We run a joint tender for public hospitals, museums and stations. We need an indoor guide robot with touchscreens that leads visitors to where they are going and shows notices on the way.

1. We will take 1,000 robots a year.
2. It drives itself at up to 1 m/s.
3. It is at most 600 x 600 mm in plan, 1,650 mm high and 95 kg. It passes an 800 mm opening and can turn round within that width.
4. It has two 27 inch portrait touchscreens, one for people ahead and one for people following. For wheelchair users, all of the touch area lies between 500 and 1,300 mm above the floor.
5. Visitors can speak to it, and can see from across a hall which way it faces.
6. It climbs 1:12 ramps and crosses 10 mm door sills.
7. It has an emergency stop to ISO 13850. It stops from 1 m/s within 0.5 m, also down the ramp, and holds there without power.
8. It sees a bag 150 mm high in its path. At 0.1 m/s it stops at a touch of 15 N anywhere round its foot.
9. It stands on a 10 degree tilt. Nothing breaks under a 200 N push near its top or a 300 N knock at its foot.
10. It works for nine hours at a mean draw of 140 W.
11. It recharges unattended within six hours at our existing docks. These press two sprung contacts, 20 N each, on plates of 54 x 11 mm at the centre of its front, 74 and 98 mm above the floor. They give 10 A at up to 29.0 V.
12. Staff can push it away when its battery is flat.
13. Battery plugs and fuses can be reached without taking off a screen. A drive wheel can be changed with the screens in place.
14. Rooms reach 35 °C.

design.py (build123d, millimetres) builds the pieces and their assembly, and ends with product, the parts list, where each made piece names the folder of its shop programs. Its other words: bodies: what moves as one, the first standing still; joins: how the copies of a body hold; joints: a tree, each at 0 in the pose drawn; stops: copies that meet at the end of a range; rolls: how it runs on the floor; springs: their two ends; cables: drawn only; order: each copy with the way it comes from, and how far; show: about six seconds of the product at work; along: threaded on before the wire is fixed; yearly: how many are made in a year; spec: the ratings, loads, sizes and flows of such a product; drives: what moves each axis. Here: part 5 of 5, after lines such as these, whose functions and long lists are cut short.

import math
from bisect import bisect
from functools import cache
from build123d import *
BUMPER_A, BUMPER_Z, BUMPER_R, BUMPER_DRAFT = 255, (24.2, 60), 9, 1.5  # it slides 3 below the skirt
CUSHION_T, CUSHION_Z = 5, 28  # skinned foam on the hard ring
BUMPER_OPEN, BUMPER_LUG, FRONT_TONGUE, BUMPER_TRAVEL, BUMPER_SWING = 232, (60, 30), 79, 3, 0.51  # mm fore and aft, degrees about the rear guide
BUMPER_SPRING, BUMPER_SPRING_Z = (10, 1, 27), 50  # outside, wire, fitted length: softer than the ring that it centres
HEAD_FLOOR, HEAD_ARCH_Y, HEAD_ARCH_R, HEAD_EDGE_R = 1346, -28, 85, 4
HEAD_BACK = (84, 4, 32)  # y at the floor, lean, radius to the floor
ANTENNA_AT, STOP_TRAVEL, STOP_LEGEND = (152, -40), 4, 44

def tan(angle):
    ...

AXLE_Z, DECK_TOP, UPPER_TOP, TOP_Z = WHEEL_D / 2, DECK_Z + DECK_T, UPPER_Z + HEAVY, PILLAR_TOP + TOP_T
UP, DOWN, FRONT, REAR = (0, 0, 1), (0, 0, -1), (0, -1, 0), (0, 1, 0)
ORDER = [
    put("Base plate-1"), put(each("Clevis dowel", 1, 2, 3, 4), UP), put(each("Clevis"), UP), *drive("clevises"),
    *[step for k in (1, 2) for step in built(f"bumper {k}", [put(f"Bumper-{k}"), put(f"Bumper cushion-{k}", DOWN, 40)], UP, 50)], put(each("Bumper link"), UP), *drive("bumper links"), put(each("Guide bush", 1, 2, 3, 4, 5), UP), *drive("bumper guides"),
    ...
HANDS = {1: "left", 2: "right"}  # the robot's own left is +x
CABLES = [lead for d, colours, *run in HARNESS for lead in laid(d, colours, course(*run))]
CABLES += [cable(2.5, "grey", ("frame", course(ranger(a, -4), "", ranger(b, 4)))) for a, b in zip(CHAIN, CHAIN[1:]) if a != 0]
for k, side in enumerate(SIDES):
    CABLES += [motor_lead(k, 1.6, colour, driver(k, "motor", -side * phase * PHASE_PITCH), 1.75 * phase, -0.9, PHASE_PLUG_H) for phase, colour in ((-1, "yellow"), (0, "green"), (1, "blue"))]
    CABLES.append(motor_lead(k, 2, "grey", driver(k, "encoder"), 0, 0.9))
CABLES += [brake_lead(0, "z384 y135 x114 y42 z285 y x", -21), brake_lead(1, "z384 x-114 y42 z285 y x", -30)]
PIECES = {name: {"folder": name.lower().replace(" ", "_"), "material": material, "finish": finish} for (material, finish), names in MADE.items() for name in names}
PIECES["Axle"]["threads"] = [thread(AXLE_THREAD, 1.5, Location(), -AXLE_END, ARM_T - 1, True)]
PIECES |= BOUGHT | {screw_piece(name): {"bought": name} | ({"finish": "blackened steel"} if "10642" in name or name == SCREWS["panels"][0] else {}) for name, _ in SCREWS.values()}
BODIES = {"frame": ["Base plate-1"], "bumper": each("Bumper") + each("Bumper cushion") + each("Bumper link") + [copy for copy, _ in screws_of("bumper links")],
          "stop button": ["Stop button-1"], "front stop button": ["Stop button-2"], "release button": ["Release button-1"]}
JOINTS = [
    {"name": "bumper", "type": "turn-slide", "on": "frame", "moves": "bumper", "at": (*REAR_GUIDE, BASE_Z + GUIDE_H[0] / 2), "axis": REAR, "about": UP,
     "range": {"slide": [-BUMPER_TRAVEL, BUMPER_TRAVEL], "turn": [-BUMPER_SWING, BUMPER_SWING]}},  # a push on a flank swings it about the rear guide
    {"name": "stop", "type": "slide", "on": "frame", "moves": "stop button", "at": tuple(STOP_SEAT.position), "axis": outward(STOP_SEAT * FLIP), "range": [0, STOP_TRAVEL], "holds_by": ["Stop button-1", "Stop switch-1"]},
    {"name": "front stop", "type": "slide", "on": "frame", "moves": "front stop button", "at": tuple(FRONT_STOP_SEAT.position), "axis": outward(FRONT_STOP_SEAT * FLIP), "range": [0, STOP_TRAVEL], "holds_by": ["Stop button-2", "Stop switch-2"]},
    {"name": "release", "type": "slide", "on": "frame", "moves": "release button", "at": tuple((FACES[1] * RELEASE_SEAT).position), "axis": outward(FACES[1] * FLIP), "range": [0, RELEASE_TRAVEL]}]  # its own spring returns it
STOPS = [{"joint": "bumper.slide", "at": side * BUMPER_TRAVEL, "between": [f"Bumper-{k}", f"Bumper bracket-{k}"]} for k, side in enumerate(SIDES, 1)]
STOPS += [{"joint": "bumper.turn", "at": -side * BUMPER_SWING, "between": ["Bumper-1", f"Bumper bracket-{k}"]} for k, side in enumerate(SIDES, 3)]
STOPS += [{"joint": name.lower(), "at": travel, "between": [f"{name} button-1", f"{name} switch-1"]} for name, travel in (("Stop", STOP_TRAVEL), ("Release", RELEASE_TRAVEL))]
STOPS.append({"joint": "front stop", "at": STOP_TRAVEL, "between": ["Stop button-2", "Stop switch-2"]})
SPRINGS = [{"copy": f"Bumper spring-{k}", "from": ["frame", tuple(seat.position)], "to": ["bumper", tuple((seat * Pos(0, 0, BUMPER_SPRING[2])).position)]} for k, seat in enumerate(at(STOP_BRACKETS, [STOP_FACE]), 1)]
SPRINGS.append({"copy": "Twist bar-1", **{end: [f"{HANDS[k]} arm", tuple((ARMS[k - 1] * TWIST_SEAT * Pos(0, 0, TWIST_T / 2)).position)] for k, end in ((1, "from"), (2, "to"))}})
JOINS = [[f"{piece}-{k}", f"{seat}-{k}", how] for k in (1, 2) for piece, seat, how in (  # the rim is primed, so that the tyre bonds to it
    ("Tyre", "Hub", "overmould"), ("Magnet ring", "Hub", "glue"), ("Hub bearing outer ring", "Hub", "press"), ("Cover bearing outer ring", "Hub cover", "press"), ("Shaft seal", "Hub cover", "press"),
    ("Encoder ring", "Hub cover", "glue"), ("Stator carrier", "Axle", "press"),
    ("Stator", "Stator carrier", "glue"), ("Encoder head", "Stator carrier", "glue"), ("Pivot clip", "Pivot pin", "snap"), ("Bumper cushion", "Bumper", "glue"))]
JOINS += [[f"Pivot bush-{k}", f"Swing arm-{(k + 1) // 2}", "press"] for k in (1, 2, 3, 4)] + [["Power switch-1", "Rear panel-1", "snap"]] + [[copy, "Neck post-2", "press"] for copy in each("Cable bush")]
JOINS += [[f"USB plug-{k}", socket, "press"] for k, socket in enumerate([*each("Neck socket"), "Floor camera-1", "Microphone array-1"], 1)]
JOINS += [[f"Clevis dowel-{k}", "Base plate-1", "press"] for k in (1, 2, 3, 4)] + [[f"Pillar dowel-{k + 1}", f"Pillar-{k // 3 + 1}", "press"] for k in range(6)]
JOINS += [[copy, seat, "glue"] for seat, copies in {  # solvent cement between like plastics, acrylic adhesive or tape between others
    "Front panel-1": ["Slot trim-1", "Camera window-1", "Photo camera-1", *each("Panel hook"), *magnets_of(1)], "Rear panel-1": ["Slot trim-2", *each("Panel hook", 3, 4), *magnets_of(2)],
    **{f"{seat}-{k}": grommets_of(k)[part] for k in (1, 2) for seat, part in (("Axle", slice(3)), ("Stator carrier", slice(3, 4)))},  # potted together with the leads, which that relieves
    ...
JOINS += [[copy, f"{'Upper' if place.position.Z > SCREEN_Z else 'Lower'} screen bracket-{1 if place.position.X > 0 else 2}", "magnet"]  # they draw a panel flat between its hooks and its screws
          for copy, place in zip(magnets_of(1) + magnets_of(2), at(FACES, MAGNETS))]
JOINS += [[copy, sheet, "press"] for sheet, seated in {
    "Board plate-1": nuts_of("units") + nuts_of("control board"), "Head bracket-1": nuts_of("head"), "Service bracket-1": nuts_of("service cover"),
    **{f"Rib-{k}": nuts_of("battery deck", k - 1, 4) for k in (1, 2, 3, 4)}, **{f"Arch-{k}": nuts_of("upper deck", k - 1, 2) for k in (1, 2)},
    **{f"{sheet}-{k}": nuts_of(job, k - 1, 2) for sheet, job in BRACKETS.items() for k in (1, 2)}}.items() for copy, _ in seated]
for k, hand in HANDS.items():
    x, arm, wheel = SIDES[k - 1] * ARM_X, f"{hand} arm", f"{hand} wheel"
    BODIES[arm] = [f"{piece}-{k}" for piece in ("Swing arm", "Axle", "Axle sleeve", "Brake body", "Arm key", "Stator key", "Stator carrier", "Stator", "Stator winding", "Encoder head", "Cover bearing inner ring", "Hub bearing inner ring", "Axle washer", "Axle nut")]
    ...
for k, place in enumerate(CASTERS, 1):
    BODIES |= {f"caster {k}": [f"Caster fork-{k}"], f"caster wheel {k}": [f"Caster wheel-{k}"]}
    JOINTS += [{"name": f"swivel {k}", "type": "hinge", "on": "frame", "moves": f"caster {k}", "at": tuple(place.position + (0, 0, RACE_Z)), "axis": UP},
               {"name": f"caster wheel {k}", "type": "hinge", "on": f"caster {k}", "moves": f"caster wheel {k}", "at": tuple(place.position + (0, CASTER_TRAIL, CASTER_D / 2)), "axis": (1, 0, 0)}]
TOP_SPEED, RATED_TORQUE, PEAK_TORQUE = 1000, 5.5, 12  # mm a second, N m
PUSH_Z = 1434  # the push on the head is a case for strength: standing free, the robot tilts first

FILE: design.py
product = {
    "name": "Indoor guide robot with two touchscreens",
    "yearly": 1000,
    "pieces": PIECES,
    "bodies": BODIES,
    "joins": JOINS,
    "joints": JOINTS,
    "stops": STOPS,
    "springs": SPRINGS,
    "drives": [{"joint": f"{hand} wheel", "by": [f"Stator-{k}", f"Magnet ring-{k}"], "rated": RATED_TORQUE, "peak": PEAK_TORQUE, "speed": round(math.degrees(TOP_SPEED / AXLE_Z)), "brake": True} for k, hand in HANDS.items()],
    "rolls": {"along": FRONT, "wheels": [[f"{hand} wheel", f"Tyre-{k}"] for k, hand in HANDS.items()] + [[f"caster wheel {k}", f"Caster wheel-{k}"] for k in (1, 2, 3, 4)]},
    "cables": CABLES,
    "order": ORDER,
    "show": [{"light": True, "seconds": 0.3}, {"move": {"roll": 700, "fan 1": 1800, "fan 2": 1800}, "seconds": 2.5}, {"move": {"bumper.slide": BUMPER_TRAVEL}, "seconds": 0.4}, {"move": {"bumper.slide": 0}, "seconds": 0.3},
             {"move": {f"swivel {k}": 180 for k in (1, 2, 3, 4)}, "seconds": 0.6}, {"move": {"roll": 0}, "seconds": 2}, {"move": {"stop": STOP_TRAVEL}, "seconds": 0.4}],
    "spec": {"size": [510, 510, 1500], "grams": 80000, "volts": 25, "watts": 140, "run_hours": 9, "loads": [  # a push on the head, a knock on the bumper, a stalled motor
        {"on": "Head shell-1", "newtons": 200, "way": FRONT, "at": (0, HEAD_BACK[0] - (PUSH_Z - HEAD_FLOOR) * tan(HEAD_BACK[1]), PUSH_Z)}, {"on": "Bumper-1", "newtons": 300, "way": REAR, "at": (0, CUSHION_T - BUMPER_A, BUMPER_SPRING_Z)},
        {"joint": "left wheel", "newton_metres": PEAK_TORQUE}]},
}
